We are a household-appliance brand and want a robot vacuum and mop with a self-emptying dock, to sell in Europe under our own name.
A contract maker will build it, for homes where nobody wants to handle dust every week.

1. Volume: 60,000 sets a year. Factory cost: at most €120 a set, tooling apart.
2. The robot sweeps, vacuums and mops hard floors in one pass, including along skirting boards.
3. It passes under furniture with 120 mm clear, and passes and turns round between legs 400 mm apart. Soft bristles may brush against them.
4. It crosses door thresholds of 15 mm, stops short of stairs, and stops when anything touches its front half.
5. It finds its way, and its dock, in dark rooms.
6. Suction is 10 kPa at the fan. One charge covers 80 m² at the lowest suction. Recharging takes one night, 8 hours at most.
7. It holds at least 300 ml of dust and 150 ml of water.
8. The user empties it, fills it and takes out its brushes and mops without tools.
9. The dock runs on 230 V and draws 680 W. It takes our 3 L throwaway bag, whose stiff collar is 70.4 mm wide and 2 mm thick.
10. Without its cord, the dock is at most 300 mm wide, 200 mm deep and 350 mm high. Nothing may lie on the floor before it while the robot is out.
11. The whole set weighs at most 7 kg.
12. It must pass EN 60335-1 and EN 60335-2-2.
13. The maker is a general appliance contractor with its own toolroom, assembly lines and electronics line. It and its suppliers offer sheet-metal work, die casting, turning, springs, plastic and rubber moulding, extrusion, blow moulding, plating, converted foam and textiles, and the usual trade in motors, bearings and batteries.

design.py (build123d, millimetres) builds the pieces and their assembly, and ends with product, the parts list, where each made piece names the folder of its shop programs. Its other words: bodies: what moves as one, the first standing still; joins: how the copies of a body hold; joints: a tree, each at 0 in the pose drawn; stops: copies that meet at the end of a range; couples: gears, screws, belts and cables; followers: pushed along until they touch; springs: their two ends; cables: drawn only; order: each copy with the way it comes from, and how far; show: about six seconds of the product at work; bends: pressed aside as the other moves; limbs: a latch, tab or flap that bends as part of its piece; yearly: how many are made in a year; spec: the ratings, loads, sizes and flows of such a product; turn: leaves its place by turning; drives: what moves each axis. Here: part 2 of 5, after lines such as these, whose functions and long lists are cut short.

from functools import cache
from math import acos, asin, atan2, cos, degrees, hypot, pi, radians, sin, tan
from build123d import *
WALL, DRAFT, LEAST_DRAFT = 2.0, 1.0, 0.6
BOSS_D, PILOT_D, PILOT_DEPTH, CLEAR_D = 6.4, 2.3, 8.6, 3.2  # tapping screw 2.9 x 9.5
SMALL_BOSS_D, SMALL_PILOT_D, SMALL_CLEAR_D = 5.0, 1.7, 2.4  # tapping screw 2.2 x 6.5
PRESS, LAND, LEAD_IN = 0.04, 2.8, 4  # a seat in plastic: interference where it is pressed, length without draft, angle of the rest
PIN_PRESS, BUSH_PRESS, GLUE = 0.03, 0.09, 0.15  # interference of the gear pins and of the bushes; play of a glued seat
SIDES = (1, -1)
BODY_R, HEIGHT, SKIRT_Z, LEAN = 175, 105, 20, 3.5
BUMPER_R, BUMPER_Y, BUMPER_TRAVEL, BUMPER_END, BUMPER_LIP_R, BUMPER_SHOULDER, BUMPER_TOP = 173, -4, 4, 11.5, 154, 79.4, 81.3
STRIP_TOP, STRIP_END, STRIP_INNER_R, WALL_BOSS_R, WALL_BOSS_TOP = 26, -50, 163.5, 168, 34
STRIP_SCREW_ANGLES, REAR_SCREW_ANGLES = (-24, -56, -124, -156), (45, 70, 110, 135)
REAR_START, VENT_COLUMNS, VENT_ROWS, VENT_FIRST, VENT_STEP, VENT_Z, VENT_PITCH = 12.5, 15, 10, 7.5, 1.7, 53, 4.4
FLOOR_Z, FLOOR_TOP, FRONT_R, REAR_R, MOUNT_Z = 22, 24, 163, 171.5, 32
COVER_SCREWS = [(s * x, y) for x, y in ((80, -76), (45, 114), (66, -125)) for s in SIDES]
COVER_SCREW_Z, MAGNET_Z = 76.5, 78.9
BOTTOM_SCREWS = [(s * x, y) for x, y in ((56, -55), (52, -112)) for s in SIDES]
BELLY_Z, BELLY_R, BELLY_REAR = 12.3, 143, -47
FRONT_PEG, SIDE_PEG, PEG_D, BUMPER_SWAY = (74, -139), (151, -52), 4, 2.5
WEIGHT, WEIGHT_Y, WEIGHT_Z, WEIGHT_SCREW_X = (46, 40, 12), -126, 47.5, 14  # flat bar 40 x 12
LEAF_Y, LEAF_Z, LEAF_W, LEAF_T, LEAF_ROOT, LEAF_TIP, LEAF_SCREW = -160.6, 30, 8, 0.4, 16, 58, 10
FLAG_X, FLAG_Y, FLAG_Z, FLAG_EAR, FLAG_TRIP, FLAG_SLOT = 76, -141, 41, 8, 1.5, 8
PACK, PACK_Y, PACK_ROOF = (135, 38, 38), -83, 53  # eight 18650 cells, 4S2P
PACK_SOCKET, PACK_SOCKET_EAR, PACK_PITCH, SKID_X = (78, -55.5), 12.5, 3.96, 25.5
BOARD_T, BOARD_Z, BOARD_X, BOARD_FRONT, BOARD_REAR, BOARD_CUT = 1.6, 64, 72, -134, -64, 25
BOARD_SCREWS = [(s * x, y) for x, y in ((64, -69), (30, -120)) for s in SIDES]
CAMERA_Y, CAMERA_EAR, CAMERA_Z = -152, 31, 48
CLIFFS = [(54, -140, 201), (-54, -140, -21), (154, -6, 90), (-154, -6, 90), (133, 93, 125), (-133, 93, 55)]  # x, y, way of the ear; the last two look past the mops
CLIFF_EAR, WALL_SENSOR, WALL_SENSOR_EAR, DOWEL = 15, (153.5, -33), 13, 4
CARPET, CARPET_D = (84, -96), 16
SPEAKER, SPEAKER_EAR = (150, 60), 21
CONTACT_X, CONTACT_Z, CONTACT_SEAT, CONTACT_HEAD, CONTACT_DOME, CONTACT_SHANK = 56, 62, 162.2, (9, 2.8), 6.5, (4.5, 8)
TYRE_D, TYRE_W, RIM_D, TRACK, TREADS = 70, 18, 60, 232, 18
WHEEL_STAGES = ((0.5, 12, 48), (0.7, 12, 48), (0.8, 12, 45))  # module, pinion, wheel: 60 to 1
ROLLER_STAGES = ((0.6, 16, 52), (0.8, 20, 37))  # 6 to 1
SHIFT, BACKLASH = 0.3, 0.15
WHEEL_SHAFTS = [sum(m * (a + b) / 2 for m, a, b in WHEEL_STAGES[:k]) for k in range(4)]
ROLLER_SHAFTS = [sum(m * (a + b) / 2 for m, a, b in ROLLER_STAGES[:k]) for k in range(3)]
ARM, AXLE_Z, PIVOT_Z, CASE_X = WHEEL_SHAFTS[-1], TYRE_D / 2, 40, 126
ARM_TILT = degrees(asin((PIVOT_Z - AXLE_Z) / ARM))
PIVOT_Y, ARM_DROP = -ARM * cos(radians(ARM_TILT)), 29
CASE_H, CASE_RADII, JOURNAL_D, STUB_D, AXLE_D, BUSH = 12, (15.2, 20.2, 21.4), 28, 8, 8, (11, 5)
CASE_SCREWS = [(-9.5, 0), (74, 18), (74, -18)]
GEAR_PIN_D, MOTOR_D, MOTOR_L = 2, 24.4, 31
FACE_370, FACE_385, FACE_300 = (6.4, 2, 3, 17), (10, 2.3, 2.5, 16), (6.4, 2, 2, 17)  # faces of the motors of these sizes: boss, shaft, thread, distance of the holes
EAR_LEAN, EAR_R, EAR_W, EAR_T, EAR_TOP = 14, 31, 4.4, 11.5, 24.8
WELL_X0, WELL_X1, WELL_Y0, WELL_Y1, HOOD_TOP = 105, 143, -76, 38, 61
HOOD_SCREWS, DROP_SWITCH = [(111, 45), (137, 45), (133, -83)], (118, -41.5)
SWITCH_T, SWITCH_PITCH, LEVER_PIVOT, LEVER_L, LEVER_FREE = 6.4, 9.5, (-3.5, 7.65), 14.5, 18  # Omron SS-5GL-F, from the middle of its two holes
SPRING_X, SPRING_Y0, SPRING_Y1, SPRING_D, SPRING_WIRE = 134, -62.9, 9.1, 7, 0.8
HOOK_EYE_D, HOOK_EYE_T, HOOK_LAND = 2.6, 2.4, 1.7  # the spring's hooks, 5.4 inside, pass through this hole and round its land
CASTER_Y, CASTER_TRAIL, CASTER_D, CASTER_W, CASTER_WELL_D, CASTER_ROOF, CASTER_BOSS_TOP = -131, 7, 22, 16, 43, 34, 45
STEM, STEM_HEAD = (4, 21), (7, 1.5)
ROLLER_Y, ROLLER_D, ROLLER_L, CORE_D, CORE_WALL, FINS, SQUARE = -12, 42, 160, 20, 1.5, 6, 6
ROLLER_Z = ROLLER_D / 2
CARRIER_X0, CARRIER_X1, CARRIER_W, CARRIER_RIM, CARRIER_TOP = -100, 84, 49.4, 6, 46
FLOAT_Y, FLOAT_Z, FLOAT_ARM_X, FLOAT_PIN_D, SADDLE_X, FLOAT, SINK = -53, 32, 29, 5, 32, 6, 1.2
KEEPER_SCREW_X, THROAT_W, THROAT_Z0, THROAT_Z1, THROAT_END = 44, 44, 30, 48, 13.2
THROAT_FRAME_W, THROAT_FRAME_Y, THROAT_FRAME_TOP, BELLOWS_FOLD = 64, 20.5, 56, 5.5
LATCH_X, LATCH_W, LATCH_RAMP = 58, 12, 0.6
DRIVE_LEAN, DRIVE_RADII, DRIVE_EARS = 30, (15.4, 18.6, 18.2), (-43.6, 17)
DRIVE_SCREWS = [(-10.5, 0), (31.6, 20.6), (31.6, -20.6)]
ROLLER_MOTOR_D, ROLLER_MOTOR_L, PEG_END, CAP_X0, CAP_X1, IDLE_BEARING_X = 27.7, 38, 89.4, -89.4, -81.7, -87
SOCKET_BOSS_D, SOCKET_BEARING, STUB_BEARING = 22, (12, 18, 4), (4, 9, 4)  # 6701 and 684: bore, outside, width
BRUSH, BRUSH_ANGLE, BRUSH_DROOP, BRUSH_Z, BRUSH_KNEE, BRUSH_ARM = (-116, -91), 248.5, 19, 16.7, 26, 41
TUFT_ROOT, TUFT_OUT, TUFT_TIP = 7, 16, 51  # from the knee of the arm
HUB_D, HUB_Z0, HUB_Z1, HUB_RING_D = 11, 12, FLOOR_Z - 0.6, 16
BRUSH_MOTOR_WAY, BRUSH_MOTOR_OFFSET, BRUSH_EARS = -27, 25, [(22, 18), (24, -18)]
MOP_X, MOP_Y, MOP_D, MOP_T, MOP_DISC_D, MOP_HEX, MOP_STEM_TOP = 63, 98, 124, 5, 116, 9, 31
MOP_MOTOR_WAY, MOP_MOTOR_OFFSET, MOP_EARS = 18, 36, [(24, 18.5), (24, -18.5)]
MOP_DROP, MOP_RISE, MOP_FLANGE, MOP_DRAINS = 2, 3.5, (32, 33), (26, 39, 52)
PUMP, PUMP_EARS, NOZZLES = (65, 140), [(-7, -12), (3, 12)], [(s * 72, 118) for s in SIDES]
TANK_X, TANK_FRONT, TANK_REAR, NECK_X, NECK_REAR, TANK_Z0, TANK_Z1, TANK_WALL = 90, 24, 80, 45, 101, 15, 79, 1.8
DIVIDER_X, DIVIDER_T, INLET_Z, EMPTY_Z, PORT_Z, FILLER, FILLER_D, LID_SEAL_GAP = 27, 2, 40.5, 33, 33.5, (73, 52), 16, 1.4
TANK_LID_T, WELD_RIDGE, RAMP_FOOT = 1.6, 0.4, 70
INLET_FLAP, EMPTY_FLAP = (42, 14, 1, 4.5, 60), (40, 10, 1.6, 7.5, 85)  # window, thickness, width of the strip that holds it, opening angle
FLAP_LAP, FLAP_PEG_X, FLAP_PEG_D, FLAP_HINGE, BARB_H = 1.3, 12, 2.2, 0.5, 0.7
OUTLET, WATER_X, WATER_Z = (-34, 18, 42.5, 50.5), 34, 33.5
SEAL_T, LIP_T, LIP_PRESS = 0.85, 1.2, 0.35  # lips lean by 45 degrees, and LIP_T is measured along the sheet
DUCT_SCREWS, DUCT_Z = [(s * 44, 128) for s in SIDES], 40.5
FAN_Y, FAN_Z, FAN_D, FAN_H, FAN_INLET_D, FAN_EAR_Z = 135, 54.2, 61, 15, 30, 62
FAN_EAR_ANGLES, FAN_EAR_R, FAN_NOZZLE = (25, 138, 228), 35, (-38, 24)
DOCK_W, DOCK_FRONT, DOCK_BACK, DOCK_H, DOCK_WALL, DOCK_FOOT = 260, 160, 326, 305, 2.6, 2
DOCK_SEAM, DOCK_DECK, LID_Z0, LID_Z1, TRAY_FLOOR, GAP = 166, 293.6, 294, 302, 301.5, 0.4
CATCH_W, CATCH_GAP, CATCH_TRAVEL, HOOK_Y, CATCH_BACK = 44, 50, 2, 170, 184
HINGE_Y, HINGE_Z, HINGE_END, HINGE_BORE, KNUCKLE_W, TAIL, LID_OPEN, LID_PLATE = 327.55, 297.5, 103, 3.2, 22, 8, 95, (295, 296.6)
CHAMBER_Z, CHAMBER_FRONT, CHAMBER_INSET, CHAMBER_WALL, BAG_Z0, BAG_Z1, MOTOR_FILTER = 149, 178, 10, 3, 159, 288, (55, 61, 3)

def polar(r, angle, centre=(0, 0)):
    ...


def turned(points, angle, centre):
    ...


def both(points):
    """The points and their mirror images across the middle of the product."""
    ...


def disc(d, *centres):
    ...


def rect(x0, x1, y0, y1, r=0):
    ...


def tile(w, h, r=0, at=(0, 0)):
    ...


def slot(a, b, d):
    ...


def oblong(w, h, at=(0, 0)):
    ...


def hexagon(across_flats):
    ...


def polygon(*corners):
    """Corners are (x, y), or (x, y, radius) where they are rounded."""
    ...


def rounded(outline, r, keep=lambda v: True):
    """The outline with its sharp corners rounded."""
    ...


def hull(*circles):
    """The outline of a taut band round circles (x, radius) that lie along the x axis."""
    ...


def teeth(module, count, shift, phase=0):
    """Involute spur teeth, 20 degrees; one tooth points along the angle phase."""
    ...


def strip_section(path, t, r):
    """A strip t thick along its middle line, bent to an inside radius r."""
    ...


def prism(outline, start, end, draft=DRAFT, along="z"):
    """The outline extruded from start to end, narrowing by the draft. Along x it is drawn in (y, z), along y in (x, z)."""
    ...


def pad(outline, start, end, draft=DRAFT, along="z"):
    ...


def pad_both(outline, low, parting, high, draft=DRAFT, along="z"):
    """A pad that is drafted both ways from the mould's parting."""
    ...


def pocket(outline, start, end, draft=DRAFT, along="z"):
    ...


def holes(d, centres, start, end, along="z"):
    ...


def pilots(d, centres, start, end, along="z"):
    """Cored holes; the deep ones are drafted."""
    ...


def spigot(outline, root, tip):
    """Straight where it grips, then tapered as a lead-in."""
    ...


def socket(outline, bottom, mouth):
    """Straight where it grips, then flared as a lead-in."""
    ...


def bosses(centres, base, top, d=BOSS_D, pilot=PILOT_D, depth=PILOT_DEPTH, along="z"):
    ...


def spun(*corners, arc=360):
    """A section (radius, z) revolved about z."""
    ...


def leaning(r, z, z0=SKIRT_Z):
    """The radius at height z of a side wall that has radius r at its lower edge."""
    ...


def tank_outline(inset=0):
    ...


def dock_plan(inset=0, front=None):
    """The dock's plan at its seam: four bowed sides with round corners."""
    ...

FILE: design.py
def make_lid_tray():
    with BuildPart() as tray:
        pad(dock_plan(0.6), LID_Z1, DOCK_H, 2)
        fillet(tray.faces().sort_by(Axis.Z)[-1].edges(), 1)
        pad(dock_plan(4), LID_Z1, TRAY_FLOOR - 1.8, 68)
        pocket(dock_plan(3.6), DOCK_H, TRAY_FLOOR, 62)
    return tray.part


def make_lid_catch():
    z0, z1, under = LID_PLATE[1] + 0.15, TRAY_FLOOR - 2, DOCK_DECK - CHAMBER_WALL - 0.1
    with BuildPart() as catch:
        pad(dock_plan(1.8) & tile(CATCH_W, 2 * CATCH_BACK), z0, z1, 0)
        pad_both((dock_plan(1.8) - dock_plan(3.6)) & tile(CATCH_W, 2 * CATCH_BACK), LID_Z0 + 0.6, z0, LID_Z1 - 1, 0)
        hook = polygon((HOOK_Y, z0), (HOOK_Y - 0.06, under), (HOOK_Y - 1.2, under), (HOOK_Y - 1.2, under - 0.6), (HOOK_Y + 0.8, under - 3.5), (HOOK_Y + WALL - 0.1, under - 3.5), (HOOK_Y + WALL, z0))
        add(prism(hook, -7, 7, 0, "x") & prism(tile(12, 2 * CATCH_BACK), z0, under - 4, LEAST_DRAFT))
        pocket(rect(-6, 6, HOOK_Y - 1.6, HOOK_Y), z0, z1, 0)
        pocket(rect(-1.8, 1.8, CATCH_BACK - 6, CATCH_BACK), z0, z1, 0)  # spring seat
    return catch.part


# ---------------------------------------------------------------- chassis
def towers(centres, top):
    """Tall screw posts, cored from below."""
    pad(disc(11, *centres), FLOOR_TOP, top - 9.6, LEAST_DRAFT)
    pocket(disc(7, *centres), FLOOR_Z, top - 11.4, LEAST_DRAFT)
    bosses(centres, top - 9.6, top)


def wheel_well(side, grow=0):
    return rect(side * (WELL_X0 - grow), side * (WELL_X1 + grow), WELL_Y0 - grow, WELL_Y1 + grow, 3 + grow)


def pack_well(grow=0):
    return tile(PACK[0] + 1.6 + 2 * grow, PACK[1] + 1.6 + 2 * grow, 1 + grow, (0, PACK_Y))


def pivot_bores(side):
    """Half of each pivot bearing lies in the chassis, half in the hood."""
    holes(JOURNAL_D + 0.3, [(PIVOT_Y, PIVOT_Z)], side * (WELL_X0 - 3), side * (WELL_X0 + 1), "x")
    holes(STUB_D + 0.25, [(PIVOT_Y, PIVOT_Z)], side * (WELL_X1 - 1), side * (WELL_X1 + 3), "x")


CLIFF_SCREWS = [polar(CLIFF_EAR, a, (x, y)) for x, y, a in CLIFFS]
WALL_SENSOR_SCREWS = both([(WALL_SENSOR[0], WALL_SENSOR[1] - WALL_SENSOR_EAR)])
FLAG_SWITCH_Y = FLAG_Y + FLAG_TRIP
FLAG_SCREWS = both([(FLAG_X, FLAG_SWITCH_Y + FLAG_EAR)])
DOWELS = both([(FLAG_X - DOWEL, FLAG_SWITCH_Y), (WALL_SENSOR[0], WALL_SENSOR[1] + DOWEL)])  # they clock the sensors that have one screw
SOCKET_SCREW = (PACK_SOCKET[0] - PACK_SOCKET_EAR, PACK_SOCKET[1])
BRUSH_SCREWS = turned(BRUSH_EARS, BRUSH_MOTOR_WAY, BRUSH)
MOP_SCREWS = both(turned(MOP_EARS, MOP_MOTOR_WAY, (MOP_X, MOP_Y)))
PUMP_SCREWS = turned(PUMP_EARS, 0, PUMP)
SPEAKER_WAY = degrees(atan2(SPEAKER[1], SPEAKER[0]))
SPEAKER_SCREWS = turned([(0, s * SPEAKER_EAR) for s in SIDES], SPEAKER_WAY, SPEAKER)
KEEPER_SCREWS = both([(KEEPER_SCREW_X, FLOAT_Y)])
MODULE_SCREWS = CLIFF_SCREWS + WALL_SENSOR_SCREWS + FLAG_SCREWS + BRUSH_SCREWS + MOP_SCREWS + PUMP_SCREWS + SPEAKER_SCREWS + [SOCKET_SCREW]
CAMERA_SCREWS = both([(CAMERA_EAR, CAMERA_Y)])
WEIGHT_SCREWS = both([(WEIGHT_SCREW_X, WEIGHT_Y)])


def make_chassis():
    far, caster, pit = BODY_R + 5, (0, CASTER_Y), TANK_Z0 - WALL
    with BuildPart() as chassis:
        pad(disc(2 * FRONT_R) + (disc(2 * REAR_R) & rect(-far, far, REAR_START + 3.5, far)), FLOOR_Z, FLOOR_TOP, 0)
        pad([(disc(2 * FRONT_R - 0.6) - disc(2 * FRONT_R - 4.6)) & rect(s * 66, s * far, -far, -92) for s in SIDES], FLOOR_TOP, MOUNT_Z)
        # wells of the wheels, the battery and the caster, pit of the tank, bay of the roller
        pad([wheel_well(s, WALL + 0.2) for s in SIDES], FLOOR_TOP, PIVOT_Z, LEAST_DRAFT)
        pocket([wheel_well(s, -0.2) for s in SIDES], FLOOR_Z, FLOOR_TOP, 0)
        pocket([wheel_well(s) for s in SIDES], PIVOT_Z, FLOOR_TOP, LEAST_DRAFT)
        for s in SIDES:
            pivot_bores(s)
        pad(pack_well(WALL), FLOOR_TOP, PACK_ROOF + WALL)
        pocket(pack_well(), FLOOR_Z, PACK_ROOF)
        pad(disc(CASTER_WELL_D + 2 * WALL, caster), FLOOR_TOP, CASTER_ROOF + WALL)
        pocket(disc(CASTER_WELL_D, caster), FLOOR_Z, CASTER_ROOF)
        bosses([caster], CASTER_ROOF + WALL, CASTER_BOSS_TOP, 8.6, STEM[0] + 0.2, 7)
        pocket(disc(STEM[0] + 0.3, caster), CASTER_ROOF, CASTER_BOSS_TOP - 7)
        pad(tank_outline(0.75 - WALL), FLOOR_Z, pit)
        pocket(tank_outline(0.75), FLOOR_TOP, TANK_Z0)
        pocket(rect(CARRIER_X0 - 1.5, -CARRIER_X0 + 1.5, ROLLER_Y - 29.5, ROLLER_Y + 32.5, 3), FLOOR_Z, FLOOR_TOP, 0)
        # saddles of the carrier's pins
        pad([rect(s * SADDLE_X, s * (SADDLE_X + 3.6), FLOAT_Y - 5.5, FLOAT_Y + 5.5) for s in SIDES], FLOOR_TOP, FLOAT_Z, LEAST_DRAFT)
        holes(FLOAT_PIN_D + 0.25, [(FLOAT_Y, FLOAT_Z)], -SADDLE_X - 5, SADDLE_X + 5, "x")
        # slotted posts for the throat's frame
        posts = [rect(s * (THROAT_FRAME_W / 2 - 1.8), s * (THROAT_FRAME_W / 2 + 2.4), THROAT_FRAME_Y - 2, THROAT_FRAME_Y + 3.9) for s in SIDES]
        pad(posts, FLOOR_Z, FLOOR_TOP, 0)
        pad(posts, FLOOR_TOP, THROAT_Z1 - 4, LEAST_DRAFT)
        pocket(tile(THROAT_FRAME_W + 0.6, WALL + 0.6, 0, (0, THROAT_FRAME_Y + WALL / 2)), THROAT_Z1 - 4, FLOOR_TOP, LEAST_DRAFT)
        # posts and bosses
        bosses(WEIGHT_SCREWS, CASTER_ROOF + WALL, WEIGHT_Z, depth=WEIGHT_Z - CASTER_ROOF - WALL)
        pad([tile(1.4, 26, 0, (s * 8, WEIGHT_Y - 4)) for s in SIDES], CASTER_ROOF + WALL, WEIGHT_Z, LEAST_DRAFT)  # the weight lies on these
        towers(COVER_SCREWS, COVER_SCREW_Z - WALL)
        towers(BOARD_SCREWS[2:], BOARD_Z)
        towers(CAMERA_SCREWS, CAMERA_Z)
        bosses(BOARD_SCREWS[:2], PACK_ROOF + WALL, BOARD_Z)
        bosses(MODULE_SCREWS + KEEPER_SCREWS, FLOOR_TOP, MOUNT_Z)
        bosses(both(HOOD_SCREWS), FLOOR_TOP, PIVOT_Z, depth=PIVOT_Z - FLOOR_TOP)
        bosses(DUCT_SCREWS, FLOOR_TOP, DUCT_Z, depth=DUCT_Z - FLOOR_TOP)
        bosses(BOTTOM_SCREWS, FLOOR_TOP, FLOOR_Z + PILOT_DEPTH)
        bosses([CARPET], FLOOR_TOP, MOUNT_Z - 2, CARPET_D + 3.8, CARPET_D + GLUE, MOUNT_Z - 2 - FLOOR_Z)
        bosses(NOZZLES, FLOOR_TOP, MOUNT_Z - 1, 3.2, 1.3, MOUNT_Z - 1 - FLOOR_Z)
        pad(disc(3.6, *DOWELS), FLOOR_TOP, MOUNT_Z, LEAST_DRAFT)
        pad(disc(1.9, *DOWELS), MOUNT_Z, MOUNT_Z + 2, 0)
        pad(disc(PEG_D, *both([FRONT_PEG, SIDE_PEG])), FLOOR_Z, FLOOR_Z - 3, 0)
        # seat of the bumper's leaf spring
        pad(rect(-LEAF_ROOT + 1, LEAF_ROOT - 1, LEAF_Y, LEAF_Y + 2.4), FLOOR_TOP, LEAF_Z + LEAF_W / 2, 0)
        pad([tile(4.6, 7.4, 0, (s * LEAF_SCREW, LEAF_Y + 3.7 + 0.3)) for s in SIDES], FLOOR_TOP, LEAF_Z + 2.4, LEAST_DRAFT)
        pilots(SMALL_PILOT_D, both([(LEAF_SCREW, LEAF_Z)]), LEAF_Y, LEAF_Y + 6.8, "y")
        # holes in the floor
        pocket([Pos(x, y) * Rot(0, 0, a) * tile(20.4, 10.4, 2) for x, y, a in CLIFFS] + [disc(9, BRUSH), disc(15, *both([(MOP_X, MOP_Y)])), tile(14.4, 8.4, 1, PACK_SOCKET)], FLOOR_Z, FLOOR_TOP, 0)
        holes(CLEAR_D, [polar(WALL_BOSS_R, a) for a in REAR_SCREW_ANGLES], FLOOR_Z, FLOOR_TOP)
    return chassis.part


def belly_outline(inset=0):
    plain = (disc(2 * (BELLY_R - inset)) & rect(-88 + inset, 101 - inset, -BODY_R, BELLY_REAR - inset)) - disc(2 * (BRUSH_ARM + 2.5 + inset), BRUSH)
    return rounded(plain - disc(CASTER_WELL_D + 1 + 2 * inset, (0, CASTER_Y)), 4 - inset)


def make_bottom_cover():
    with BuildPart() as cover:
        pad(belly_outline(), FLOOR_Z, BELLY_Z, 6)
        pocket(belly_outline(WALL), FLOOR_Z, BELLY_Z + WALL, 6)
        pad(disc(11, *BOTTOM_SCREWS), BELLY_Z + WALL, FLOOR_Z)
        pocket(disc(7.2, *BOTTOM_SCREWS), BELLY_Z, FLOOR_Z - WALL)
        holes(CLEAR_D, BOTTOM_SCREWS, FLOOR_Z - WALL, FLOOR_Z)
        holes(CARPET_D + 0.6, [CARPET], BELLY_Z, BELLY_Z + WALL)
        # skids, which lift the nose and the roller's guard over a threshold
        skid = polygon((-158, FLOOR_Z), (-136, 6, 12), (BELLY_REAR - 3, CARRIER_RIM - 2.2, 2), (BELLY_REAR - 2, BELLY_Z + 1), (-139, BELLY_Z + 1), (-139.5, FLOOR_Z))
        add([prism(skid, -BODY_R, BODY_R, 0, "x") & prism(tile(2.6, 2 * BODY_R, 0, (s * SKID_X, 0)), FLOOR_Z, 0) for s in SIDES])
    return cover.part


def make_nose_weight():
    """It outweighs fan, mop drives and water, and keeps 2 N or more on the caster when the mops are off."""
    with BuildPart() as weight:
        pad(tile(*WEIGHT[:2]), 0, WEIGHT[2], 0)
        holes(CLEAR_D, both([(WEIGHT_SCREW_X, 0)]), 0, WEIGHT[2])
    return weight.part


def leaf_path():
    tip = BUMPER_Y - (leaning(BUMPER_R - WALL, LEAF_Z + LEAF_W / 2) ** 2 - LEAF_TIP ** 2) ** 0.5 + LEAF_T / 2 + 0.02
    root = LEAF_Y - LEAF_T / 2
    return [(-LEAF_TIP, tip), (-LEAF_ROOT - 1, root), (LEAF_ROOT + 1, root), (LEAF_TIP, tip)]


def make_bumper_spring():
    with BuildPart() as spring:
        pad(strip_section(leaf_path(), LEAF_T, 10 * LEAF_T), LEAF_Z - LEAF_W / 2, LEAF_Z + LEAF_W / 2, 0)
        holes(SMALL_CLEAR_D, both([(LEAF_SCREW, LEAF_Z)]), LEAF_Y - 1, LEAF_Y + 1, "y")
    return spring.part


def make_charging_stud():
    """Its dome stands 2 proud of the round wall, so that the dock's blade touches nothing else."""
    (d, h), (shank, length) = CONTACT_HEAD, CONTACT_SHANK
    rim = h - CONTACT_DOME + (CONTACT_DOME ** 2 - d * d / 4) ** 0.5
    with BuildPart() as stud:
        with BuildSketch(Plane.XZ):
            with BuildLine():
                Polyline((0, h), (0, -length), (shank / 2 - 0.4, -length), (shank / 2, 0.4 - length), (shank / 2, 0), (d / 2, 0), (d / 2, rim))
                RadiusArc((d / 2, rim), (0, h), -CONTACT_DOME)
            make_face()
        revolve(axis=Axis.Z)
    return stud.part


# ---------------------------------------------------------------- gear cases and gears
PLANE_A, PLANE_B = (2.4, 6.6), (7.2, 11.5)  # the two planes of teeth above a case's wall


def case_outline(shafts, radii, screws, inset=0):
    outline = hull(*[(x, r - inset) for x, r in zip(shafts, radii)])
    lobes = [slot(p, (p[0] - (8 if p[0] > shafts[-1] else 0), p[1] * 0.5), SMALL_BOSS_D + 0.4) for p in screws[1:]]
    return outline if inset else outline + lobes


def arm_outline(inset=0):
    return case_outline((0, *WHEEL_SHAFTS[2:]), CASE_RADII, CASE_SCREWS, inset)


def drive_outline(inset=0):
    return case_outline(ROLLER_SHAFTS, DRIVE_RADII, DRIVE_SCREWS, inset)


def motor_holes(face):
    return [(0, s * face[3] / 2) for s in SIDES]


def case_features(outline, screws, pins, face):
    """An open gear case with the motor's pilot and screw holes, cover bosses and pin holes."""
    pad(outline(), 0, CASE_H, LEAST_DRAFT)
    pocket(outline(1.9), CASE_H, WALL, LEAST_DRAFT)
    pad(disc(SMALL_BOSS_D, screws[0]) + rect(-14.3, screws[0][0], -1.2, 1.2), WALL, CASE_H, LEAST_DRAFT)
    pilots(SMALL_PILOT_D, screws, CASE_H, WALL)
    pocket([disc(face[0] + 0.1), disc(face[2] + 0.2, *motor_holes(face)), disc(GEAR_PIN_D - PIN_PRESS, *[(x, 0) for x in pins])], 0, WALL, 0)


def pin_ends(pins, start, end):
    """Pips that close the holes of the gear pins."""
    pad(disc(GEAR_PIN_D + 2, *[(x, 0) for x in pins]), start, end, 0)


def bush_key(grow=0):
    """The rib that keeps an axle bush from turning."""
    return rect(BUSH[0] / 2 - 0.7, BUSH[0] / 2 + 0.6 + grow, -1 - grow / 2, 1 + grow / 2, 0.3)


def on_ear(side, r):
    return polar(r, side * (90 + EAR_LEAN + ARM_TILT))


def spring_eye(side):
    """The thin tab at the end of the arm's ear."""
    return slot(on_ear(side, EAR_TOP - 2), on_ear(side, EAR_R), EAR_W - 0.4) + disc(HOOK_EYE_D + 2 * HOOK_LAND, on_ear(side, EAR_R))


def make_arm_case(side):
    axle, (bush_d, bush_l) = (ARM, 0), BUSH
    collar, eye = WELL_X0 + 0.3 - CASE_X, [SPRING_X - CASE_X + s * HOOK_EYE_T / 2 for s in SIDES]
    with BuildPart() as case:
        case_features(arm_outline, CASE_SCREWS, WHEEL_SHAFTS[1:3], FACE_370)
        pin_ends(WHEEL_SHAFTS[1:3], 0, -1)
        pad(slot(on_ear(side, CASE_RADII[0] + 0.6), on_ear(side, EAR_TOP), EAR_W), 0, EAR_T, LEAST_DRAFT)  # this ear stops the arm and presses the drop switch
        pad(spring_eye(side), *eye, 0)
        holes(HOOK_EYE_D, [on_ear(side, EAR_R)], *eye)
        # sleeve round the motor, which is also the inner pivot
        pad(disc(2 * CASE_RADII[0] - 0.2), 0, collar)
        pad(disc(JOURNAL_D), collar, collar - 3.5)
        pocket(disc(MOTOR_D + 1), collar - 3.5, 0)
        pad(disc(bush_d + 4, axle), 0, -10.7, LEAST_DRAFT)
        pocket(disc(bush_d - 1.5, axle), WALL, -10.7)
        for bottom, mouth in ((bush_l - 10.7, -10.7), (WALL - bush_l, WALL)):
            socket(disc(bush_d - BUSH_PRESS, axle), bottom, mouth)
            pocket(Pos(*axle) * bush_key(0.1), bottom, mouth, -LEAST_DRAFT)
    return case.part


def make_arm_cover():
    collar = WELL_X1 - 0.3 - CASE_X
    with BuildPart() as cover:
        pad(arm_outline(), CASE_H, CASE_H + WALL, 0)
        pad(disc(STUB_D + 3), CASE_H + WALL, collar, 0)
        pad(disc(STUB_D), collar, collar + 3, 0)
        pocket(disc(STUB_D - 3.6), CASE_H, collar + 1.2)
        pocket([disc(SMALL_CLEAR_D, *CASE_SCREWS), disc(GEAR_PIN_D + 0.05, *[(x, 0) for x in WHEEL_SHAFTS[1:3]])], CASE_H, CASE_H + WALL, 0)
        pin_ends(WHEEL_SHAFTS[1:3], CASE_H + WALL, CASE_H + WALL + 1)
    return cover.part


def gear_wheel(stage, z0, z1, hub_d, cored=None):
    """The large wheel of a stage, with a tooth gap toward its pinion, cored to a web."""
    module, _, count = stage
    pad(teeth(module, count, -SHIFT, 180 + 180 / count), z0, z1, 0)
    start, end = cored or (z0, z1 - 2)
    pocket(disc(module * (count - 3.1) - 3.2) - disc(hub_d), start, end, 0)


def gear_pinion(stage, z0, z1):
    pad(teeth(stage[0], stage[1], SHIFT), z0, z1, 0)


def motor_pinion(stage, face):
    with BuildPart() as pinion:
        gear_pinion(stage, PLANE_A[0], PLANE_A[1] + 0.3)
        holes(face[1] - PRESS, [(0, 0)], PLANE_A[0], PLANE_B[0])  # pressed on the knurled shaft
    return pinion.part


def make_wheel_pinion():
    return motor_pinion(WHEEL_STAGES[0], FACE_370)


def make_roller_pinion():
    return motor_pinion(ROLLER_STAGES[0], FACE_385)


def cluster(stages):
    """The first wheel of a train with the second stage's pinion."""
    with BuildPart() as gear:
        gear_wheel(stages[0], *PLANE_A, 6)
        gear_pinion(stages[1], PLANE_A[1], CASE_H - 0.15)
        if (hollow := stages[1][0] * (stages[1][1] - 2) - 3) > 9:
            pocket(disc(hollow) - disc(5.6), CASE_H - 0.15, PLANE_A[1], 0)
        pad(disc(5), PLANE_A[0], WALL + 0.1, 0)
        holes(GEAR_PIN_D + 0.1, [(0, 0)], WALL, CASE_H)
    return gear.part


def make_first_gear():
    return cluster(WHEEL_STAGES)


def make_roller_idler():
    return cluster(ROLLER_STAGES)


def make_second_gear():
    with BuildPart() as gear:
        gear_wheel(WHEEL_STAGES[1], *PLANE_B, 6, (PLANE_B[1], PLANE_B[0] + 2))
        gear_pinion(WHEEL_STAGES[2], WALL + 0.1, PLANE_B[0])
        pad(disc(5), PLANE_B[1], CASE_H - 0.15, 0)
        holes(GEAR_PIN_D + 0.1, [(0, 0)], WALL, CASE_H)
    return gear.part


def axle_flats(grow=0):
    return disc(AXLE_D - 0.5 + grow) & tile(AXLE_D + 2, 5.8 + grow)

def make_axle_gear():
    with BuildPart() as gear:
        gear_wheel(WHEEL_STAGES[2], PLANE_A[0], PLANE_A[1] + 0.2, AXLE_D + 1, (PLANE_A[1] + 0.2, PLANE_A[0] + 2))
        pad(disc(BUSH[0] - 0.5), PLANE_A[0], WALL + 0.1, 0)
        pad(disc(AXLE_D - 0.14), WALL + 0.1, -10.9, LEAST_DRAFT)
        pad(axle_flats(), -10.9, -16, LEAST_DRAFT)
        pocket(disc(4.4), PLANE_A[1] + 0.2, -6.5)
        pilots(PILOT_D, [(0, 0)], -16, -6.5)
    return gear.part


def make_axle_bush():
    with BuildPart() as bush:
        pad(disc(BUSH[0]) + bush_key() - disc(AXLE_D), 0, BUSH[1], 0)
    return bush.part


def make_wheel():
    """z runs outward along the axle from the middle of the tyre."""
    half = TYRE_W / 2
    with BuildPart() as wheel:
        pad_both(disc(RIM_D), -half, -6, half, LEAST_DRAFT)
        pad([Rot(0, 0, a) * rect(RIM_D / 2 - 1, RIM_D / 2 + 1.2, -1.2, 1.2) for a in range(0, 360, 30)], -6, -3)  # keys in the tyre
        pocket(disc(RIM_D - 4), half, -6)
        pocket(disc(RIM_D - 4), -half, -7.5, 0)
        pad(disc(AXLE_D + 4), -6, -0.9)
        pad([Rot(0, 0, a) * rect(AXLE_D / 2 + 1, RIM_D / 2 - 1.5, -0.7, 0.7) for a in range(0, 360, 60)], -6, -1.5)
        pocket(axle_flats(0.06), -0.9, -6, LEAST_DRAFT)
        holes(CLEAR_D, [(0, 0)], -7.5, -6)
    return wheel.part


def make_tyre():
    half, r = TYRE_W / 2, TYRE_D / 2
    with BuildPart() as tyre:
        pad_both(disc(TYRE_D), -half, 0, half, LEAST_DRAFT)
        for s in SIDES:
            pocket([Rot(0, 0, (k + 0.5 + s / 4) * 360 / TREADS) * rect(r - 2.2, r + 2, -2.2, 2.2) for k in range(TREADS)], s * half, s * 0.8)
        pad_both(disc(RIM_D - 2), -half, 0, half, 0)
        add([prism(disc(RIM_D), -6, end, LEAST_DRAFT) for end in (-half, half)], mode=Mode.SUBTRACT)
        pocket([Rot(0, 0, a) * rect(RIM_D / 2 - 1, RIM_D / 2 + 1.2, -1.2, 1.2) for a in range(0, 360, 30)], -6, -3)
    return tyre.part


def ear_face(lean, z, way):
    """y of the rear (way 1) or front (way -1) face of the arm's ear at height z, when it leans back by lean."""
    return PIVOT_Y + (z - PIVOT_Z) * tan(radians(lean)) + way * EAR_W / 2 / cos(radians(lean))


SPRING_Z = PIVOT_Z + EAR_R * cos(radians(EAR_LEAN))


def switch_holes(centre):
    return [(centre[0] + s * SWITCH_PITCH / 2, centre[1]) for s in SIDES]


def hook_room(side):
    """The hollow under the hood's eye, open to the front and through the roof."""
    return prism(rect(side * (SPRING_X - 2.6), side * (SPRING_X + 2.6), SPRING_Y1 - 1, SPRING_Y1 + 7), HOOD_TOP - WALL, SPRING_Z - HOOK_EYE_T / 2)


def make_wheel_hood(side):
    roof, eye = HOOD_TOP - WALL, SPRING_Z + HOOK_EYE_T / 2
    with BuildPart() as hood:
        pad(wheel_well(1, WALL), PIVOT_Z, HOOD_TOP)
        add(prism(rect(WELL_X0 - WALL, CASE_X + 0.3 + WALL, -45, 45), PIVOT_Z, 80) & prism(disc(TYRE_D + 8.6, (0, AXLE_Z)) & rect(-45, 45, roof, 80), 90, 140, 0, "x"))
        pad([slot((x, y), (x, y - 6 * (1 if y > 0 else -1)), 8) for x, y in HOOD_SCREWS], PIVOT_Z, PIVOT_Z + WALL, 0)
        pocket(wheel_well(1), PIVOT_Z, roof)
        add(prism(rect(WELL_X0, CASE_X + 0.3, -45, 45), PIVOT_Z, 80) & prism(disc(TYRE_D + 4.6, (0, AXLE_Z)) & rect(-45, 45, roof - 1, 80), 90, 140, 0, "x"), mode=Mode.SUBTRACT)
        holes(CLEAR_D, HOOD_SCREWS, PIVOT_Z, PIVOT_Z + WALL)
        pivot_bores(1)
        pad(rect(CASE_X + 0.6, CASE_X + CASE_H, 0.3, 2.3), roof, AXLE_Z + CASE_RADII[2] + 0.02, 0)  # the arm carries the robot on this rib
        pocket(rect(CASE_X - 0.8, CASE_X + EAR_T + 0.8, ear_face(-EAR_LEAN, SPRING_Z, -1) - 1.2, ear_face(ARM_DROP - EAR_LEAN, HOOD_TOP, 1)), roof, HOOD_TOP, 0)  # the ear stops at the end of this slot
        # a hollow stand, in whose top the spring hooks
        pad(rect(SPRING_X - 4.4, SPRING_X + 4.4, SPRING_Y1, SPRING_Y1 + 8.8), HOOD_TOP, eye)
        add(hook_room(1), mode=Mode.SUBTRACT)
        holes(HOOK_EYE_D, [(SPRING_X, SPRING_Y1 + HOOK_LAND + HOOK_EYE_D / 2)], eye, eye - HOOK_EYE_T)
        pad(disc(SMALL_BOSS_D, *switch_holes(DROP_SWITCH)), roof, HOOD_TOP - 7, LEAST_DRAFT)  # the ear presses this switch when the wheel hangs free
        pilots(SMALL_PILOT_D, switch_holes(DROP_SWITCH), HOOD_TOP, HOOD_TOP - 7)
        if side < 0:
            mirror(about=Plane.YZ, mode=Mode.REPLACE)
    return hood.part


def coil(outer, wire, length):
    with BuildPart() as spring:
        pad(disc(outer) - disc(outer - 2 * wire), 0, length, 0)
    return spring.part


def make_wheel_spring():
    """It presses the tyre down with 6 N; the wheel's share of the weight is a little more."""
    return coil(SPRING_D, SPRING_WIRE, SPRING_Y1 - SPRING_Y0)


# ---------------------------------------------------------------- caster
def make_caster_fork():
    plate, axle = CASTER_D + 1.5, (CASTER_TRAIL, CASTER_D / 2)
    with BuildPart() as fork:
        pad_both(disc(CASTER_WELL_D - 3), plate - 6, plate + WALL, plate + WALL + 0.5)
        pocket(disc(CASTER_WELL_D - 7), plate - 6, plate + 0.5)
        for s in SIDES:
            cheek = prism(rect(s * (CASTER_W / 2 + 0.15), s * (CASTER_W / 2 + 3.4), -12, 13), plate + 0.5, 5, LEAST_DRAFT)
            add(cheek & prism(polygon((-11, plate + 1), (12.5, plate + 1), (12, axle[1] - 4.5, 4), (2, axle[1] - 4.5, 4)), -20, 20, 0, "x"))
        holes(3 - PRESS, [axle], -CASTER_W, CASTER_W, "x")
        pad(disc(8.6), plate + WALL, CASTER_ROOF, LEAST_DRAFT)
        holes(STEM[0] - PRESS, [(0, 0)], plate, CASTER_ROOF)
    return fork.part


def make_caster_roller():
    half = CASTER_W / 2
    with BuildPart() as roller:
        pad_both(disc(CASTER_D), -half, 0, half, 3)
        fillet([e for f in roller.faces().filter_by(Plane.XY) for e in f.edges()], 1.2)
        for s in SIDES:
            add(prism(disc(CASTER_D - 5.4), s * half, s * 1, 2) - prism(disc(7), s * 1, s * half), mode=Mode.SUBTRACT)
            pocket(disc(3.3), s * half, 0, LEAST_DRAFT)
    return roller.part


def make_caster_stem():
    (d, length), (head, h) = STEM, STEM_HEAD
    with BuildPart() as stem:
        add(spun((0, -length + 1), (d / 2, -length + 1, 0.4), (d / 2, 0), (head / 2, 0, 0.3), (head / 2, h, 0.5), (0, h)))
    return stem.part


# ---------------------------------------------------------------- roller and carrier
def carrier_solid(inset):
    """The roller's housing: drafted walls with round shoulders."""
    half, top = CARRIER_W / 2 - inset, CARRIER_TOP - inset
    plan = rect(CARRIER_X0 + inset, CARRIER_X1 - inset + (0 if inset else 1), ROLLER_Y - half, ROLLER_Y + half)
    with BuildPart() as solid:
        if inset:
            pad(plan, CARRIER_RIM - 1, top, LEAST_DRAFT)
        else:
            pad_both(plan, CARRIER_RIM, FLOAT_Z, top, LEAST_DRAFT)
        fillet(solid.faces().sort_by(Axis.Z)[-1].edges().filter_by(Axis.X), 13 - inset)
    return solid.part


def make_carrier():
    half, front, rear = THROAT_W / 2, ROLLER_Y - CARRIER_W / 2, ROLLER_Y + CARRIER_W / 2
    foot = FLOOR_TOP + (-43 - FLOAT_Y) * tan(radians(SINK))
    arm = polygon((front + 1.5, 25), (-43, 25), (-43, foot), (-47, foot), (-48, 27), (FLOAT_Y - 6.6, 27), (FLOAT_Y - 6.8, FLOAT_Z), (FLOAT_Y - 6.6, 50), (FLOAT_Y - 2, 50), (-48, 38), (front + 1.5, 38))
    with BuildPart() as carrier:
        add(carrier_solid(0))
        pad_both(rect(-half - WALL - 0.2, half + WALL + 0.2, ROLLER_Y - WALL, THROAT_END - 1), THROAT_Z0 - WALL, FLOAT_Z, THROAT_Z1 + WALL, LEAST_DRAFT)
        pad_both(rect(-half - 5, half + 5, THROAT_END - 2.2, THROAT_END + 1), THROAT_Z0 - 4, FLOAT_Z, THROAT_Z1 + 5, LEAST_DRAFT)
        pocket(rect(-50, 50, THROAT_END, THROAT_END + 2), 20, 60, 0)
        # arms with a foot and a finger, which meet the chassis at the ends of the float
        for s in SIDES:
            plan = rect(s * (FLOAT_ARM_X - 1.5), s * (FLOAT_ARM_X + 1.5), -70, -30)
            add([prism(plan, FLOAT_Z, end, LEAST_DRAFT) & prism(arm, -50, 50, 0, "x") for end in (20, 55)])
            pad(disc(FLOAT_PIN_D + 3, (FLOAT_Y, FLOAT_Z)), s * FLOAT_ARM_X, s * (SADDLE_X - 0.2), 0, "x")
            pad(disc(FLOAT_PIN_D, (FLOAT_Y, FLOAT_Z)), s * FLOAT_ARM_X, s * (SADDLE_X + 4.5), 0, "x")
        pad([tile(LATCH_W, CARRIER_W + 2, 0, (s * LATCH_X, ROLLER_Y)) for s in SIDES], FLOAT_Z, FLOAT_Z - 2.5, 0)  # nibs for the guard's latches
        ears = [(y, FLOAT_Z) for y in DRIVE_EARS]
        pad(disc(BOSS_D, *ears) + rect(DRIVE_EARS[0], DRIVE_EARS[1], FLOAT_Z - 1.2, FLOAT_Z + 1.2), CARRIER_X1 - 10, CARRIER_X1, 0, "x")
        pocket(rect(CARRIER_X1, CARRIER_X1 + 3, -60, 30), 0, 60, 0)
        add(carrier_solid(WALL - 0.2), mode=Mode.SUBTRACT)
        pocket(rect(-half, half, ROLLER_Y, rear - 2.3), FLOAT_Z, THROAT_Z1, LEAST_DRAFT)
        pocket(rect(-half - 0.1, half + 0.1, THROAT_Z0, THROAT_Z1 + 0.15), THROAT_END, rear - 2.6, LEAST_DRAFT, "y")
        pilots(PILOT_D, ears, CARRIER_X1, CARRIER_X1 - PILOT_DEPTH, "x")
        holes(SOCKET_BOSS_D + 0.2, [(ROLLER_Y, ROLLER_Z)], CARRIER_X1, CARRIER_X1 - 3, "x")
    return carrier.part


def make_keeper():
    """Screwed down over one of the carrier's pins; the screw is at the origin."""
    near = SADDLE_X - KEEPER_SCREW_X
    with BuildPart() as keeper:
        pad(rect(near, 4, -5.5, 5.5, 1), 0, WALL, 0)
        pad(disc(FLOAT_PIN_D + 4.2) & rect(-6, 6, 0, 6), near, near + 6.8, 0, "x")
        holes(FLOAT_PIN_D + 0.25, [(0, 0)], near, near + 5, "x")
        holes(CLEAR_D, [(0, 0)], 0, WALL)
    return keeper.part


DRIVE_MOTOR = polar(ROLLER_SHAFTS[-1], 90 + DRIVE_LEAN, (ROLLER_Y, ROLLER_Z))
DRIVE_EAR_HOLES = turned([(y - DRIVE_MOTOR[0], FLOAT_Z - DRIVE_MOTOR[1]) for y in DRIVE_EARS], 90 - DRIVE_LEAN, (0, 0))


def make_drive_case():
    roller, (_, seat, width) = (ROLLER_SHAFTS[-1], 0), SOCKET_BEARING
    with BuildPart() as case:
        case_features(drive_outline, DRIVE_SCREWS, ROLLER_SHAFTS[1:2], FACE_385)
        pad([slot(p, (p[0] - 3 * (p[1] > 0), 12 * (1 if p[1] > 0 else -1)), 8) for p in DRIVE_EAR_HOLES], 0, WALL, 0)
        holes(CLEAR_D, DRIVE_EAR_HOLES, 0, WALL)
        # The 6701 bearing is bonded in against a shoulder that leaves room for the idler; the boss locates the case, and ends close to the roller's flange to keep hair out
        pad(disc(SOCKET_BOSS_D, roller), 0, WALL - width, 0)
        socket(disc(seat + GLUE, roller), WALL, WALL - width)
        pad((disc(SOCKET_BOSS_D, roller) - disc(seat - 1.6, roller)) & rect(roller[0] - 4, roller[0] + seat, -seat, seat), WALL, WALL + 1.5, 0)
    return case.part


def make_drive_cover():
    roller, (_, seat, width) = (ROLLER_SHAFTS[-1], 0), STUB_BEARING
    with BuildPart() as cover:
        pad(drive_outline(), CASE_H, CASE_H + WALL, 0)
        pocket([disc(SMALL_CLEAR_D, *DRIVE_SCREWS), disc(GEAR_PIN_D + 0.05, (ROLLER_SHAFTS[1], 0))], CASE_H, CASE_H + WALL, 0)
        pin_ends(ROLLER_SHAFTS[1:2], CASE_H + WALL, CASE_H + WALL + 1)
        pad(disc(seat + 3.6, roller), CASE_H + WALL, CASE_H + width + 1)
        socket(disc(seat + GLUE, roller), CASE_H + width, CASE_H)  # the 684 bearing is bonded into this seat
        holes(seat - 1.6, [roller], CASE_H + width, CASE_H + width + 1)
    return cover.part


def make_roller_gear():
    """It runs in two ball bearings, and a shoulder lies against each inner ring."""
    mouth, end = WALL - SOCKET_BEARING[2], CASE_H + STUB_BEARING[2]
    with BuildPart() as gear:
        gear_wheel(ROLLER_STAGES[1], *PLANE_B, 6, (PLANE_B[1], PLANE_B[0] + 2))
        pad(disc(13), PLANE_B[0], WALL, LEAST_DRAFT)
        spigot(disc(SOCKET_BEARING[0] + PRESS), WALL, mouth)
        pad(disc(5.4), PLANE_B[1], CASE_H, 0)
        spigot(disc(STUB_BEARING[0] + PRESS), CASE_H, end)
        pocket(tile(SQUARE + 0.15, SQUARE + 0.15, 0.5), mouth, PLANE_B[0], LEAST_DRAFT)  # socket of the roller
        pocket(disc(2), PLANE_B[0], CASE_H)
    return gear.part


def make_roller_core():
    with BuildPart() as core:
        pad(disc(CORE_D) - disc(CORE_D - 2 * CORE_WALL), -ROLLER_L / 2, ROLLER_L / 2, 0)
    return core.part


def make_roller_sleeve():
    r, root = ROLLER_D / 2, CORE_D / 2 + 1
    fin = polygon(polar(root, 8), polar(16, -1), polar(r - 0.05, -17), polar(r - 0.3, -20.5), polar(16, -7.5), polar(root, -6))  # the tip trails
    with BuildPart() as sleeve:
        pad((disc(CORE_D + 3.6) + [Rot(0, 0, k * 360 / FINS) * fin for k in range(FINS)]) - disc(CORE_D - 0.5), -ROLLER_L / 2, ROLLER_L / 2, 0)
    return sleeve.part


def roller_plug():
    """Flange and spigot of an end plug; the core ends at z = 0."""
    bore = CORE_D - 2 * CORE_WALL - 0.06
    pad(disc(CORE_D + 7), 0, 1.3, 0)
    pad(disc(bore), 0, -8, LEAST_DRAFT)
    pocket(disc(bore - 3), -8, -0.5)


def make_drive_plug():
    with BuildPart() as plug:
        roller_plug()
        pad(tile(SQUARE, SQUARE, 0.6), 1.3, PEG_END - ROLLER_L / 2, LEAST_DRAFT)
        chamfer(plug.faces().sort_by(Axis.Z)[-1].edges(), 0.4)
        pilots(2.6, [(0, 0)], -0.5, PEG_END - ROLLER_L / 2 - 1.8)
    return plug.part


def make_idle_plug():
    with BuildPart() as plug:
        roller_plug()
        pad(disc(6.6), -0.5, -7.5)
        holes(3 - PRESS, [(0, 0)], -7.5, 1.3)
    return plug.part


def make_roller_cap():
    """z runs outward from the end of the roller."""
    depth, seat = CAP_X1 - CAP_X0, CAP_X1 - IDLE_BEARING_X - 3
    outline = lambda i: polygon((-22.4 + i, CARRIER_RIM - ROLLER_Z + i, 3 - i), (22.4 - i, CARRIER_RIM - ROLLER_Z + i, 3 - i), (22.2 - i, 22.9 - i, 11.2 - i), (-22.2 + i, 22.9 - i, 11.2 - i))
    with BuildPart() as cap:
        pad(outline(0), 0, depth, LEAST_DRAFT)
        pocket(outline(1.6), depth, 1.6)
        bosses([(0, 0)], 1.6, seat + 3.5, 10.6, 7 + GLUE, 3.5)  # a 683 bearing is bonded into this seat
        holes(5.4, [(0, 0)], 0, seat)
    return cap.part


def make_roller_guard():
    z0, reach, nib = CARRIER_RIM - 2.2, CARRIER_W / 2 + 1.15, FLOAT_Z + 0.05
    with BuildPart() as guard:
        pad(rect(CARRIER_X0, CARRIER_X1 - 0.5, ROLLER_Y - reach - 2, ROLLER_Y + reach + 2, 3), z0, CARRIER_RIM, 0)
        pocket(tile(ROLLER_L + 3, 30, 2, (0, ROLLER_Y)), z0, CARRIER_RIM, 0)
        pad([rect(CARRIER_X0 + 2.3, CAP_X0 - 0.05, ROLLER_Y + s * 20, ROLLER_Y + s * 22) for s in SIDES], CARRIER_RIM, ROLLER_Z + 3, LEAST_DRAFT)  # keep the cap home
        for t in SIDES:  # four latches, whose ramps let go at a pull of 15 N
            at = lambda out, z: (ROLLER_Y + t * (reach + out), z)
            latch = polygon(at(0.3, CARRIER_RIM), at(0, nib - 0.1), at(-0.85, nib + LATCH_RAMP - 0.1), at(-0.85, nib + 1), at(0.4, nib + 4), at(1.4, nib + 4), at(2, CARRIER_RIM))
            for s in SIDES:
                add(prism(latch, -ROLLER_L, ROLLER_L, 0, "x") & prism(tile(LATCH_W, ROLLER_L, 0, (s * LATCH_X, ROLLER_Y)), CARRIER_RIM, nib + 4, LEAST_DRAFT))
                pocket(rect(s * LATCH_X - LATCH_W / 2, s * LATCH_X + LATCH_W / 2, at(-3.5, 0)[0], at(0.3, 0)[0]), z0, CARRIER_RIM, 0)
    return guard.part


def make_guard_lip():
    with BuildPart() as lip:
        pad(tile(ROLLER_L, 4, 1), 0, 3, 0)
    return lip.part


def throat_window(grow=0):
    return tile(THROAT_W + 2 * grow, THROAT_Z1 - THROAT_Z0 + 2 * grow, 1 + grow)


def make_throat_bellows():
    """One fold of rubber of 30 Shore A, 0.85 thick, between the floating carrier and the throat's frame; each flange is bonded to its face."""
    length, flange, land = THROAT_FRAME_Y - THROAT_END, SEAL_T, 2.6
    lean = -degrees(atan2(BELLOWS_FOLD, length / 2 - flange))
    with BuildPart() as bellows:
        for end, root in ((0, flange), (length, length - flange)):
            pad(throat_window(land), end, root, 0)
            pad(throat_window(land), root, length / 2, lean)
            pocket(throat_window(land - SEAL_T / cos(radians(lean))), root, length / 2, lean)
        pocket(throat_window(), 0, length, 0)
    return bellows.part


def make_throat_frame():
    """It stands still in the chassis and carries the seal, so that the carrier's float doesn't lift the lip off the tank."""
    middle = (THROAT_Z0 + THROAT_Z1) / 2
    with BuildPart() as frame:
        pad(rect(-THROAT_FRAME_W / 2, THROAT_FRAME_W / 2, FLOOR_TOP - middle, THROAT_FRAME_TOP - middle, 1.5), 0, WALL, 0)
        pocket(throat_window(), 0, WALL, 0)
    return frame.part


def make_throat_seal():
    """A thin lip of 30 Shore A, past which the tank slides."""
    w, h, base, tip = THROAT_W, THROAT_Z1 - THROAT_Z0, 1.1, 2.55
    with BuildPart() as seal:
        pad(tile(w + 5, h + 5, 2), -1, base, 0)
        add(Rot(DRAFT, 0, 0) * prism(tile(2 * w, 2 * h), 0, -2, 0), mode=Mode.SUBTRACT)  # the foot is a wedge, as the tank's wall leans
        pad(tile(w + 5, h + 5, 2), base, tip, -45)
        pocket(tile(w + 5 - 2 * LIP_T, h + 5 - 2 * LIP_T, 2 - LIP_T), base, tip, -45)
        pocket(throat_window(), -1, base, 0)
    return seal.part


def frame_seal(w, h, t, *windows):
    with BuildPart() as seal:
        pad(tile(w, h, 2), 0, t, 0)
        pocket(list(windows), 0, t, 0)
    return seal.part


# ---------------------------------------------------------------- side brush and mops
def brush_arm(k):
    """Down the arm from its knee."""
    return Plane((*polar(BRUSH_KNEE, 120 * k), BRUSH_Z), x_dir=(*polar(1, 120 * k + 90), 0), z_dir=(*polar(cos(radians(BRUSH_DROOP)), 120 * k), -sin(radians(BRUSH_DROOP))))


def shaft_flats(grow=0):
    return disc(6 + grow) & tile(4.6 + grow, 8)


def hub_blank():
    """The hub's outside, with three keys between the arms."""
    keys = [Rot(0, 0, 60 + 120 * k) * rect(HUB_D / 2 - 1, HUB_D / 2 + 1.2, -1, 1) for k in range(3)]
    with BuildPart() as blank:
        pad_both(disc(HUB_D), HUB_Z0, BRUSH_Z, HUB_Z1)
        pad_both(keys, BRUSH_Z - 2.5, BRUSH_Z, BRUSH_Z + 2.5, 0)
    return blank.part


def make_brush_hub():
    """Rigid: it takes the shaft's flats, and a magnet that holds it on the shaft's end."""
    with BuildPart() as hub:
        add(hub_blank())
        pocket(shaft_flats(0.2), HUB_Z1, 15, LEAST_DRAFT)
        holes(6 + GLUE, [(0, 0)], HUB_Z0, 15)  # the magnet goes in from below, against the ledges beside the flats
    return hub.part


def make_side_brush():
    """Three soft arms on a ring, moulded over the hub and the tufts."""
    with BuildPart() as brush:
        pad_both(disc(HUB_RING_D), HUB_Z0, BRUSH_Z, HUB_Z1, 3)
        for k in range(3):
            knee = brush_arm(k)
            with BuildLine() as arm:
                FilletPolyline((*polar(4, 120 * k), BRUSH_Z), knee.origin, knee.origin + knee.z_dir * TUFT_OUT, radius=24)
            sweep(knee.offset(TUFT_OUT) * Rot(0, 0, 90) * disc(5.2), arm.line)
            add(knee * prism(disc(2.6), TUFT_ROOT, TUFT_OUT, 0), mode=Mode.SUBTRACT)
        add(hub_blank(), mode=Mode.SUBTRACT)
    return brush.part


def make_tuft(on_floor=True):
    """The floor bends its tip up by 2."""
    bent = 2 + (TUFT_TIP * sin(radians(BRUSH_DROOP)) - BRUSH_Z + 0.03) / cos(radians(BRUSH_DROOP))
    with BuildPart() as tuft:
        pad(disc(2.6), TUFT_ROOT, TUFT_OUT + 4, 0)
        loft([Pos(0, 0, TUFT_OUT + 4) * disc(2.6), Pos(0, bent if on_floor else 0, TUFT_TIP) * disc(4)])
    return tuft.part


def make_mop_disc():
    plate, neck = MOP_T + 1.8, 17.6
    with BuildPart() as mop:
        pad(disc(MOP_DISC_D), MOP_T, plate + 2)
        pocket(disc(MOP_DISC_D - 3.2), plate + 2, plate, 0)
        pad([Rot(0, 0, a) * rect(5, MOP_DISC_D / 2 - 1, -0.6, 0.6) for a in range(0, 360, 45)], plate, plate + 2, 0)
        holes(6, [polar(r, a + 22.5) for r in MOP_DRAINS for a in range(0, 360, 45)], MOP_T, plate)  # the water reaches the pad through these
        pad(disc(13), plate, neck)
        pad(hexagon(MOP_HEX), neck, MOP_STEM_TOP - 0.3, LEAST_DRAFT)
        pocket(disc(9), MOP_T, neck - 2)
        pocket(disc(5.4), neck - 2, MOP_STEM_TOP - 3.8)
        holes(6 + GLUE, [(0, 0)], MOP_STEM_TOP, MOP_STEM_TOP - 2)
    return mop.part


def make_mop_pad():
    with BuildPart() as mop:
        pad(disc(MOP_D) - disc(28), 0, MOP_T, 0)
    return mop.part


# ---------------------------------------------------------------- tank, ducts
def tank_y(y, z):
    """Where the tank's front or rear wall, at y on its rim, lies at height z."""
    return y + (1 if y < TANK_REAR else -1) * (TANK_Z1 - z) * tan(radians(DRAFT))


def chamber(side, inset):
    """The dust chamber (side -1) or the water chamber (side 1) of the tank."""
    edge = DIVIDER_X + side * (inset - TANK_WALL + DIVIDER_T / 2)
    return tank_outline(inset) & rect(edge, side * BODY_R, 0, BODY_R)


def flap_outline(flap, grow=0):
    """From the middle of its window; the strip that holds it lies toward -y."""
    w, h, _, strip, _ = flap
    return rect(-w / 2 - FLAP_LAP - grow, w / 2 + FLAP_LAP + grow, -h / 2 - strip - grow, h / 2 + FLAP_LAP + grow, 1 + grow)


def flap_pegs(flap, z=0, way=1):
    return both([(FLAP_PEG_X, z - way * (flap[1] / 2 + flap[3] - 2.25))])


def flap_dent():
    w, _, t, *_ = EMPTY_FLAP
    return prism(rect(-w / 2 - 3.4, w / 2 + 3.4, tank_y(NECK_REAR, EMPTY_Z) - t - TANK_WALL - 0.1, NECK_REAR + 2), TANK_Z0 + TANK_WALL, OUTLET[2] - 1.3, LEAST_DRAFT)


def ramp(inset):
    """It leads the dirt from the floor up to the sill of the emptying window; with an inset, its hollow from below."""
    half, sill, back = EMPTY_FLAP[0] / 2 + 3.3 - inset, EMPTY_Z - EMPTY_FLAP[1] / 2 - 1.1 * inset, tank_y(NECK_REAR, EMPTY_Z) - EMPTY_FLAP[2] - TANK_WALL
    low = TANK_Z0 + TANK_WALL - 1.1 * inset
    section = polygon((RAMP_FOOT, low), (back + 2, low), (back + 2, sill), (back, sill))
    return prism(section, -TANK_X, TANK_X, 0, "x") & prism(rect(-half, DIVIDER_X - inset, RAMP_FOOT - 1, back + 2 - 1.1 * inset), low, sill + 1, LEAST_DRAFT)


def make_tank():
    floor, (empty_w, empty_h, recess, *_) = TANK_Z0 + TANK_WALL, EMPTY_FLAP
    behind = lambda depth: prism(tank_outline(), TANK_Z1, TANK_Z0).translate((0, -depth, 0))
    with BuildPart() as tank:
        pad(tank_outline(), TANK_Z1, TANK_Z0)
        chamfer(tank.faces().sort_by(Axis.Z)[0].edges(), 1.2)  # leads the tank past the seals
        pocket(tank_outline(TANK_WALL), TANK_Z1, floor)
        add(prism(rect(DIVIDER_X - DIVIDER_T / 2, DIVIDER_X + DIVIDER_T / 2, 0, BODY_R), TANK_Z1, floor, -LEAST_DRAFT) & prism(tank_outline(1), TANK_Z1, TANK_Z0))
        add(prism([tile(2.2, 12, 0, (x, NECK_REAR - 7)) for x in (-39, -28)], floor, OUTLET[2] - 1.3, LEAST_DRAFT) & prism(tank_outline(1), TANK_Z1, TANK_Z0))  # the filter stands on these
        add(prism([rect(x - 4, x + 4, NECK_REAR - 18.3, NECK_REAR - 15.9) for x in (-NECK_X + 2, DIVIDER_X - 4)], floor, TANK_Z1 - 16, LEAST_DRAFT) & prism(tank_outline(1), TANK_Z1, TANK_Z0))  # and behind these
        # the emptying flap lies flush in a dent of the rear wall
        add(flap_dent() & behind(1))
        add(ramp(0))
        add(ramp(TANK_WALL), mode=Mode.SUBTRACT)
        add(prism(Pos(0, EMPTY_Z) * flap_outline(EMPTY_FLAP, 0.3), NECK_REAR - 4, NECK_REAR, 0, "y") - behind(recess), mode=Mode.SUBTRACT)
        pocket([tile(empty_w, empty_h, 1, (0, EMPTY_Z)), disc(FLAP_PEG_D, *flap_pegs(EMPTY_FLAP, EMPTY_Z))], NECK_REAR, NECK_REAR - 6, 0, "y")
        pocket([tile(*INLET_FLAP[:2], 1, (0, INLET_Z)), disc(FLAP_PEG_D, *flap_pegs(INLET_FLAP, INLET_Z, -1))], TANK_FRONT, TANK_FRONT + 4, 0, "y")
        holes(FLAP_PEG_D + 1.2, flap_pegs(INLET_FLAP, INLET_Z, -1), TANK_FRONT, tank_y(TANK_FRONT, INLET_Z) + BARB_H, "y")  # the barbs lie flush, so that the throat's lip slides over them
        pocket([rect(*OUTLET, 1), disc(6 + GLUE, (WATER_X, WATER_Z))], NECK_REAR, NECK_REAR - 2.9, 0, "y")
    return tank.part


def tank_lid(side, gap, well, centres):
    """A plate that centres the tank in its bay, a rim, and two wells for finger and thumb. The water lid covers the divider."""
    pad(tank_outline(-0.5) & rect(DIVIDER_X - DIVIDER_T / 2 - (0.2 if side < 0 else 0), side * BODY_R, 0, BODY_R), TANK_Z1, TANK_Z1 + TANK_LID_T, 0)
    pad(chamber(side, TANK_WALL + gap), TANK_Z1, TANK_Z1 - 3, 0)
    pocket(chamber(side, TANK_WALL + gap + 1.4), TANK_Z1 - 3, TANK_Z1, 0)
    pad([oblong(well[0] + 3, well[1] + 3, c) for c in centres], TANK_Z1, TANK_Z1 - 12)
    pocket([oblong(*well, c) for c in centres], TANK_Z1 + TANK_LID_T, TANK_Z1 - 12 + TANK_LID_T)


def make_dust_lid():
    with BuildPart() as lid:
        tank_lid(-1, LID_SEAL_GAP, (20, 34), [(-42, 50), (-8, 50)])
    return lid.part


def make_dust_lid_seal():
    """Foam tape round the lid's rim; the tank's walls squeeze it by 30 per cent."""
    with BuildPart() as tape:
        pad(offset(chamber(-1, TANK_WALL + LID_SEAL_GAP - 1), 1) - chamber(-1, TANK_WALL + LID_SEAL_GAP), TANK_Z1, TANK_Z1 - 3, 0)
    return tape.part


def make_water_lid():
    """It is welded on by ultrasound, and the tank is lifted out by its wells."""
    with BuildPart() as lid:
        tank_lid(1, 0.15, (24, 16), [(45, FILLER[1] + s * 12.5) for s in SIDES])
        pad(chamber(1, TANK_WALL / 2 - 0.35) - chamber(1, TANK_WALL / 2 + 0.35), TANK_Z1, TANK_Z1 - WELD_RIDGE, 35)  # energy director, which melts into the middle of walls and divider
        bosses([FILLER], TANK_Z1, TANK_Z1 - 3, FILLER_D + 3, FILLER_D, 5)
    return lid.part


def make_filler_plug():
    with BuildPart() as plug:
        pad(disc(FILLER_D + 5) + slot((0, 0), (0, 15), 8), 0, 1.4, 0)
        pad(disc(FILLER_D + 0.5), 0, -4.5, 0)
        pocket(disc(FILLER_D - 3.5), -4.5, 0, 0)
        holes(1.3, [(0, 0)], 0, 1.4)  # vent
    return plug.part


def flap_valve(sizes, grip):
    """A plate that lies over its window at z = 0, a thin hinge, and a strip with two barbed pegs through the wall."""
    (w, h, t, *_), r = sizes, FLAP_PEG_D / 2
    with BuildPart() as flap:
        pad(flap_outline(sizes), 0, t, 0)
        pocket(tile(2 * w, 1.4 * t, 0, (0, 0.6 - h / 2)), FLAP_HINGE, t, 0)
        add([Pos(p) * spun((0, 0), (r, 0), (r, -grip), (r + 0.35, -grip), (r - 0.3, -grip - BARB_H), (0, -grip - BARB_H)) for p in flap_pegs(sizes)])
    return flap.part


def make_inlet_flap():
    """Inside the front wall: either fan opens it, and it keeps the dirt in."""
    return flap_valve(INLET_FLAP, TANK_WALL - BARB_H - 0.1)


def make_emptying_flap():
    """Outside the rear wall: the robot's fan draws it shut, the dock's opens it."""
    return flap_valve(EMPTY_FLAP, TANK_WALL + 0.1)


FAN_SCREWS = [polar(FAN_EAR_R, a, (0, FAN_Y)) for a in FAN_EAR_ANGLES]
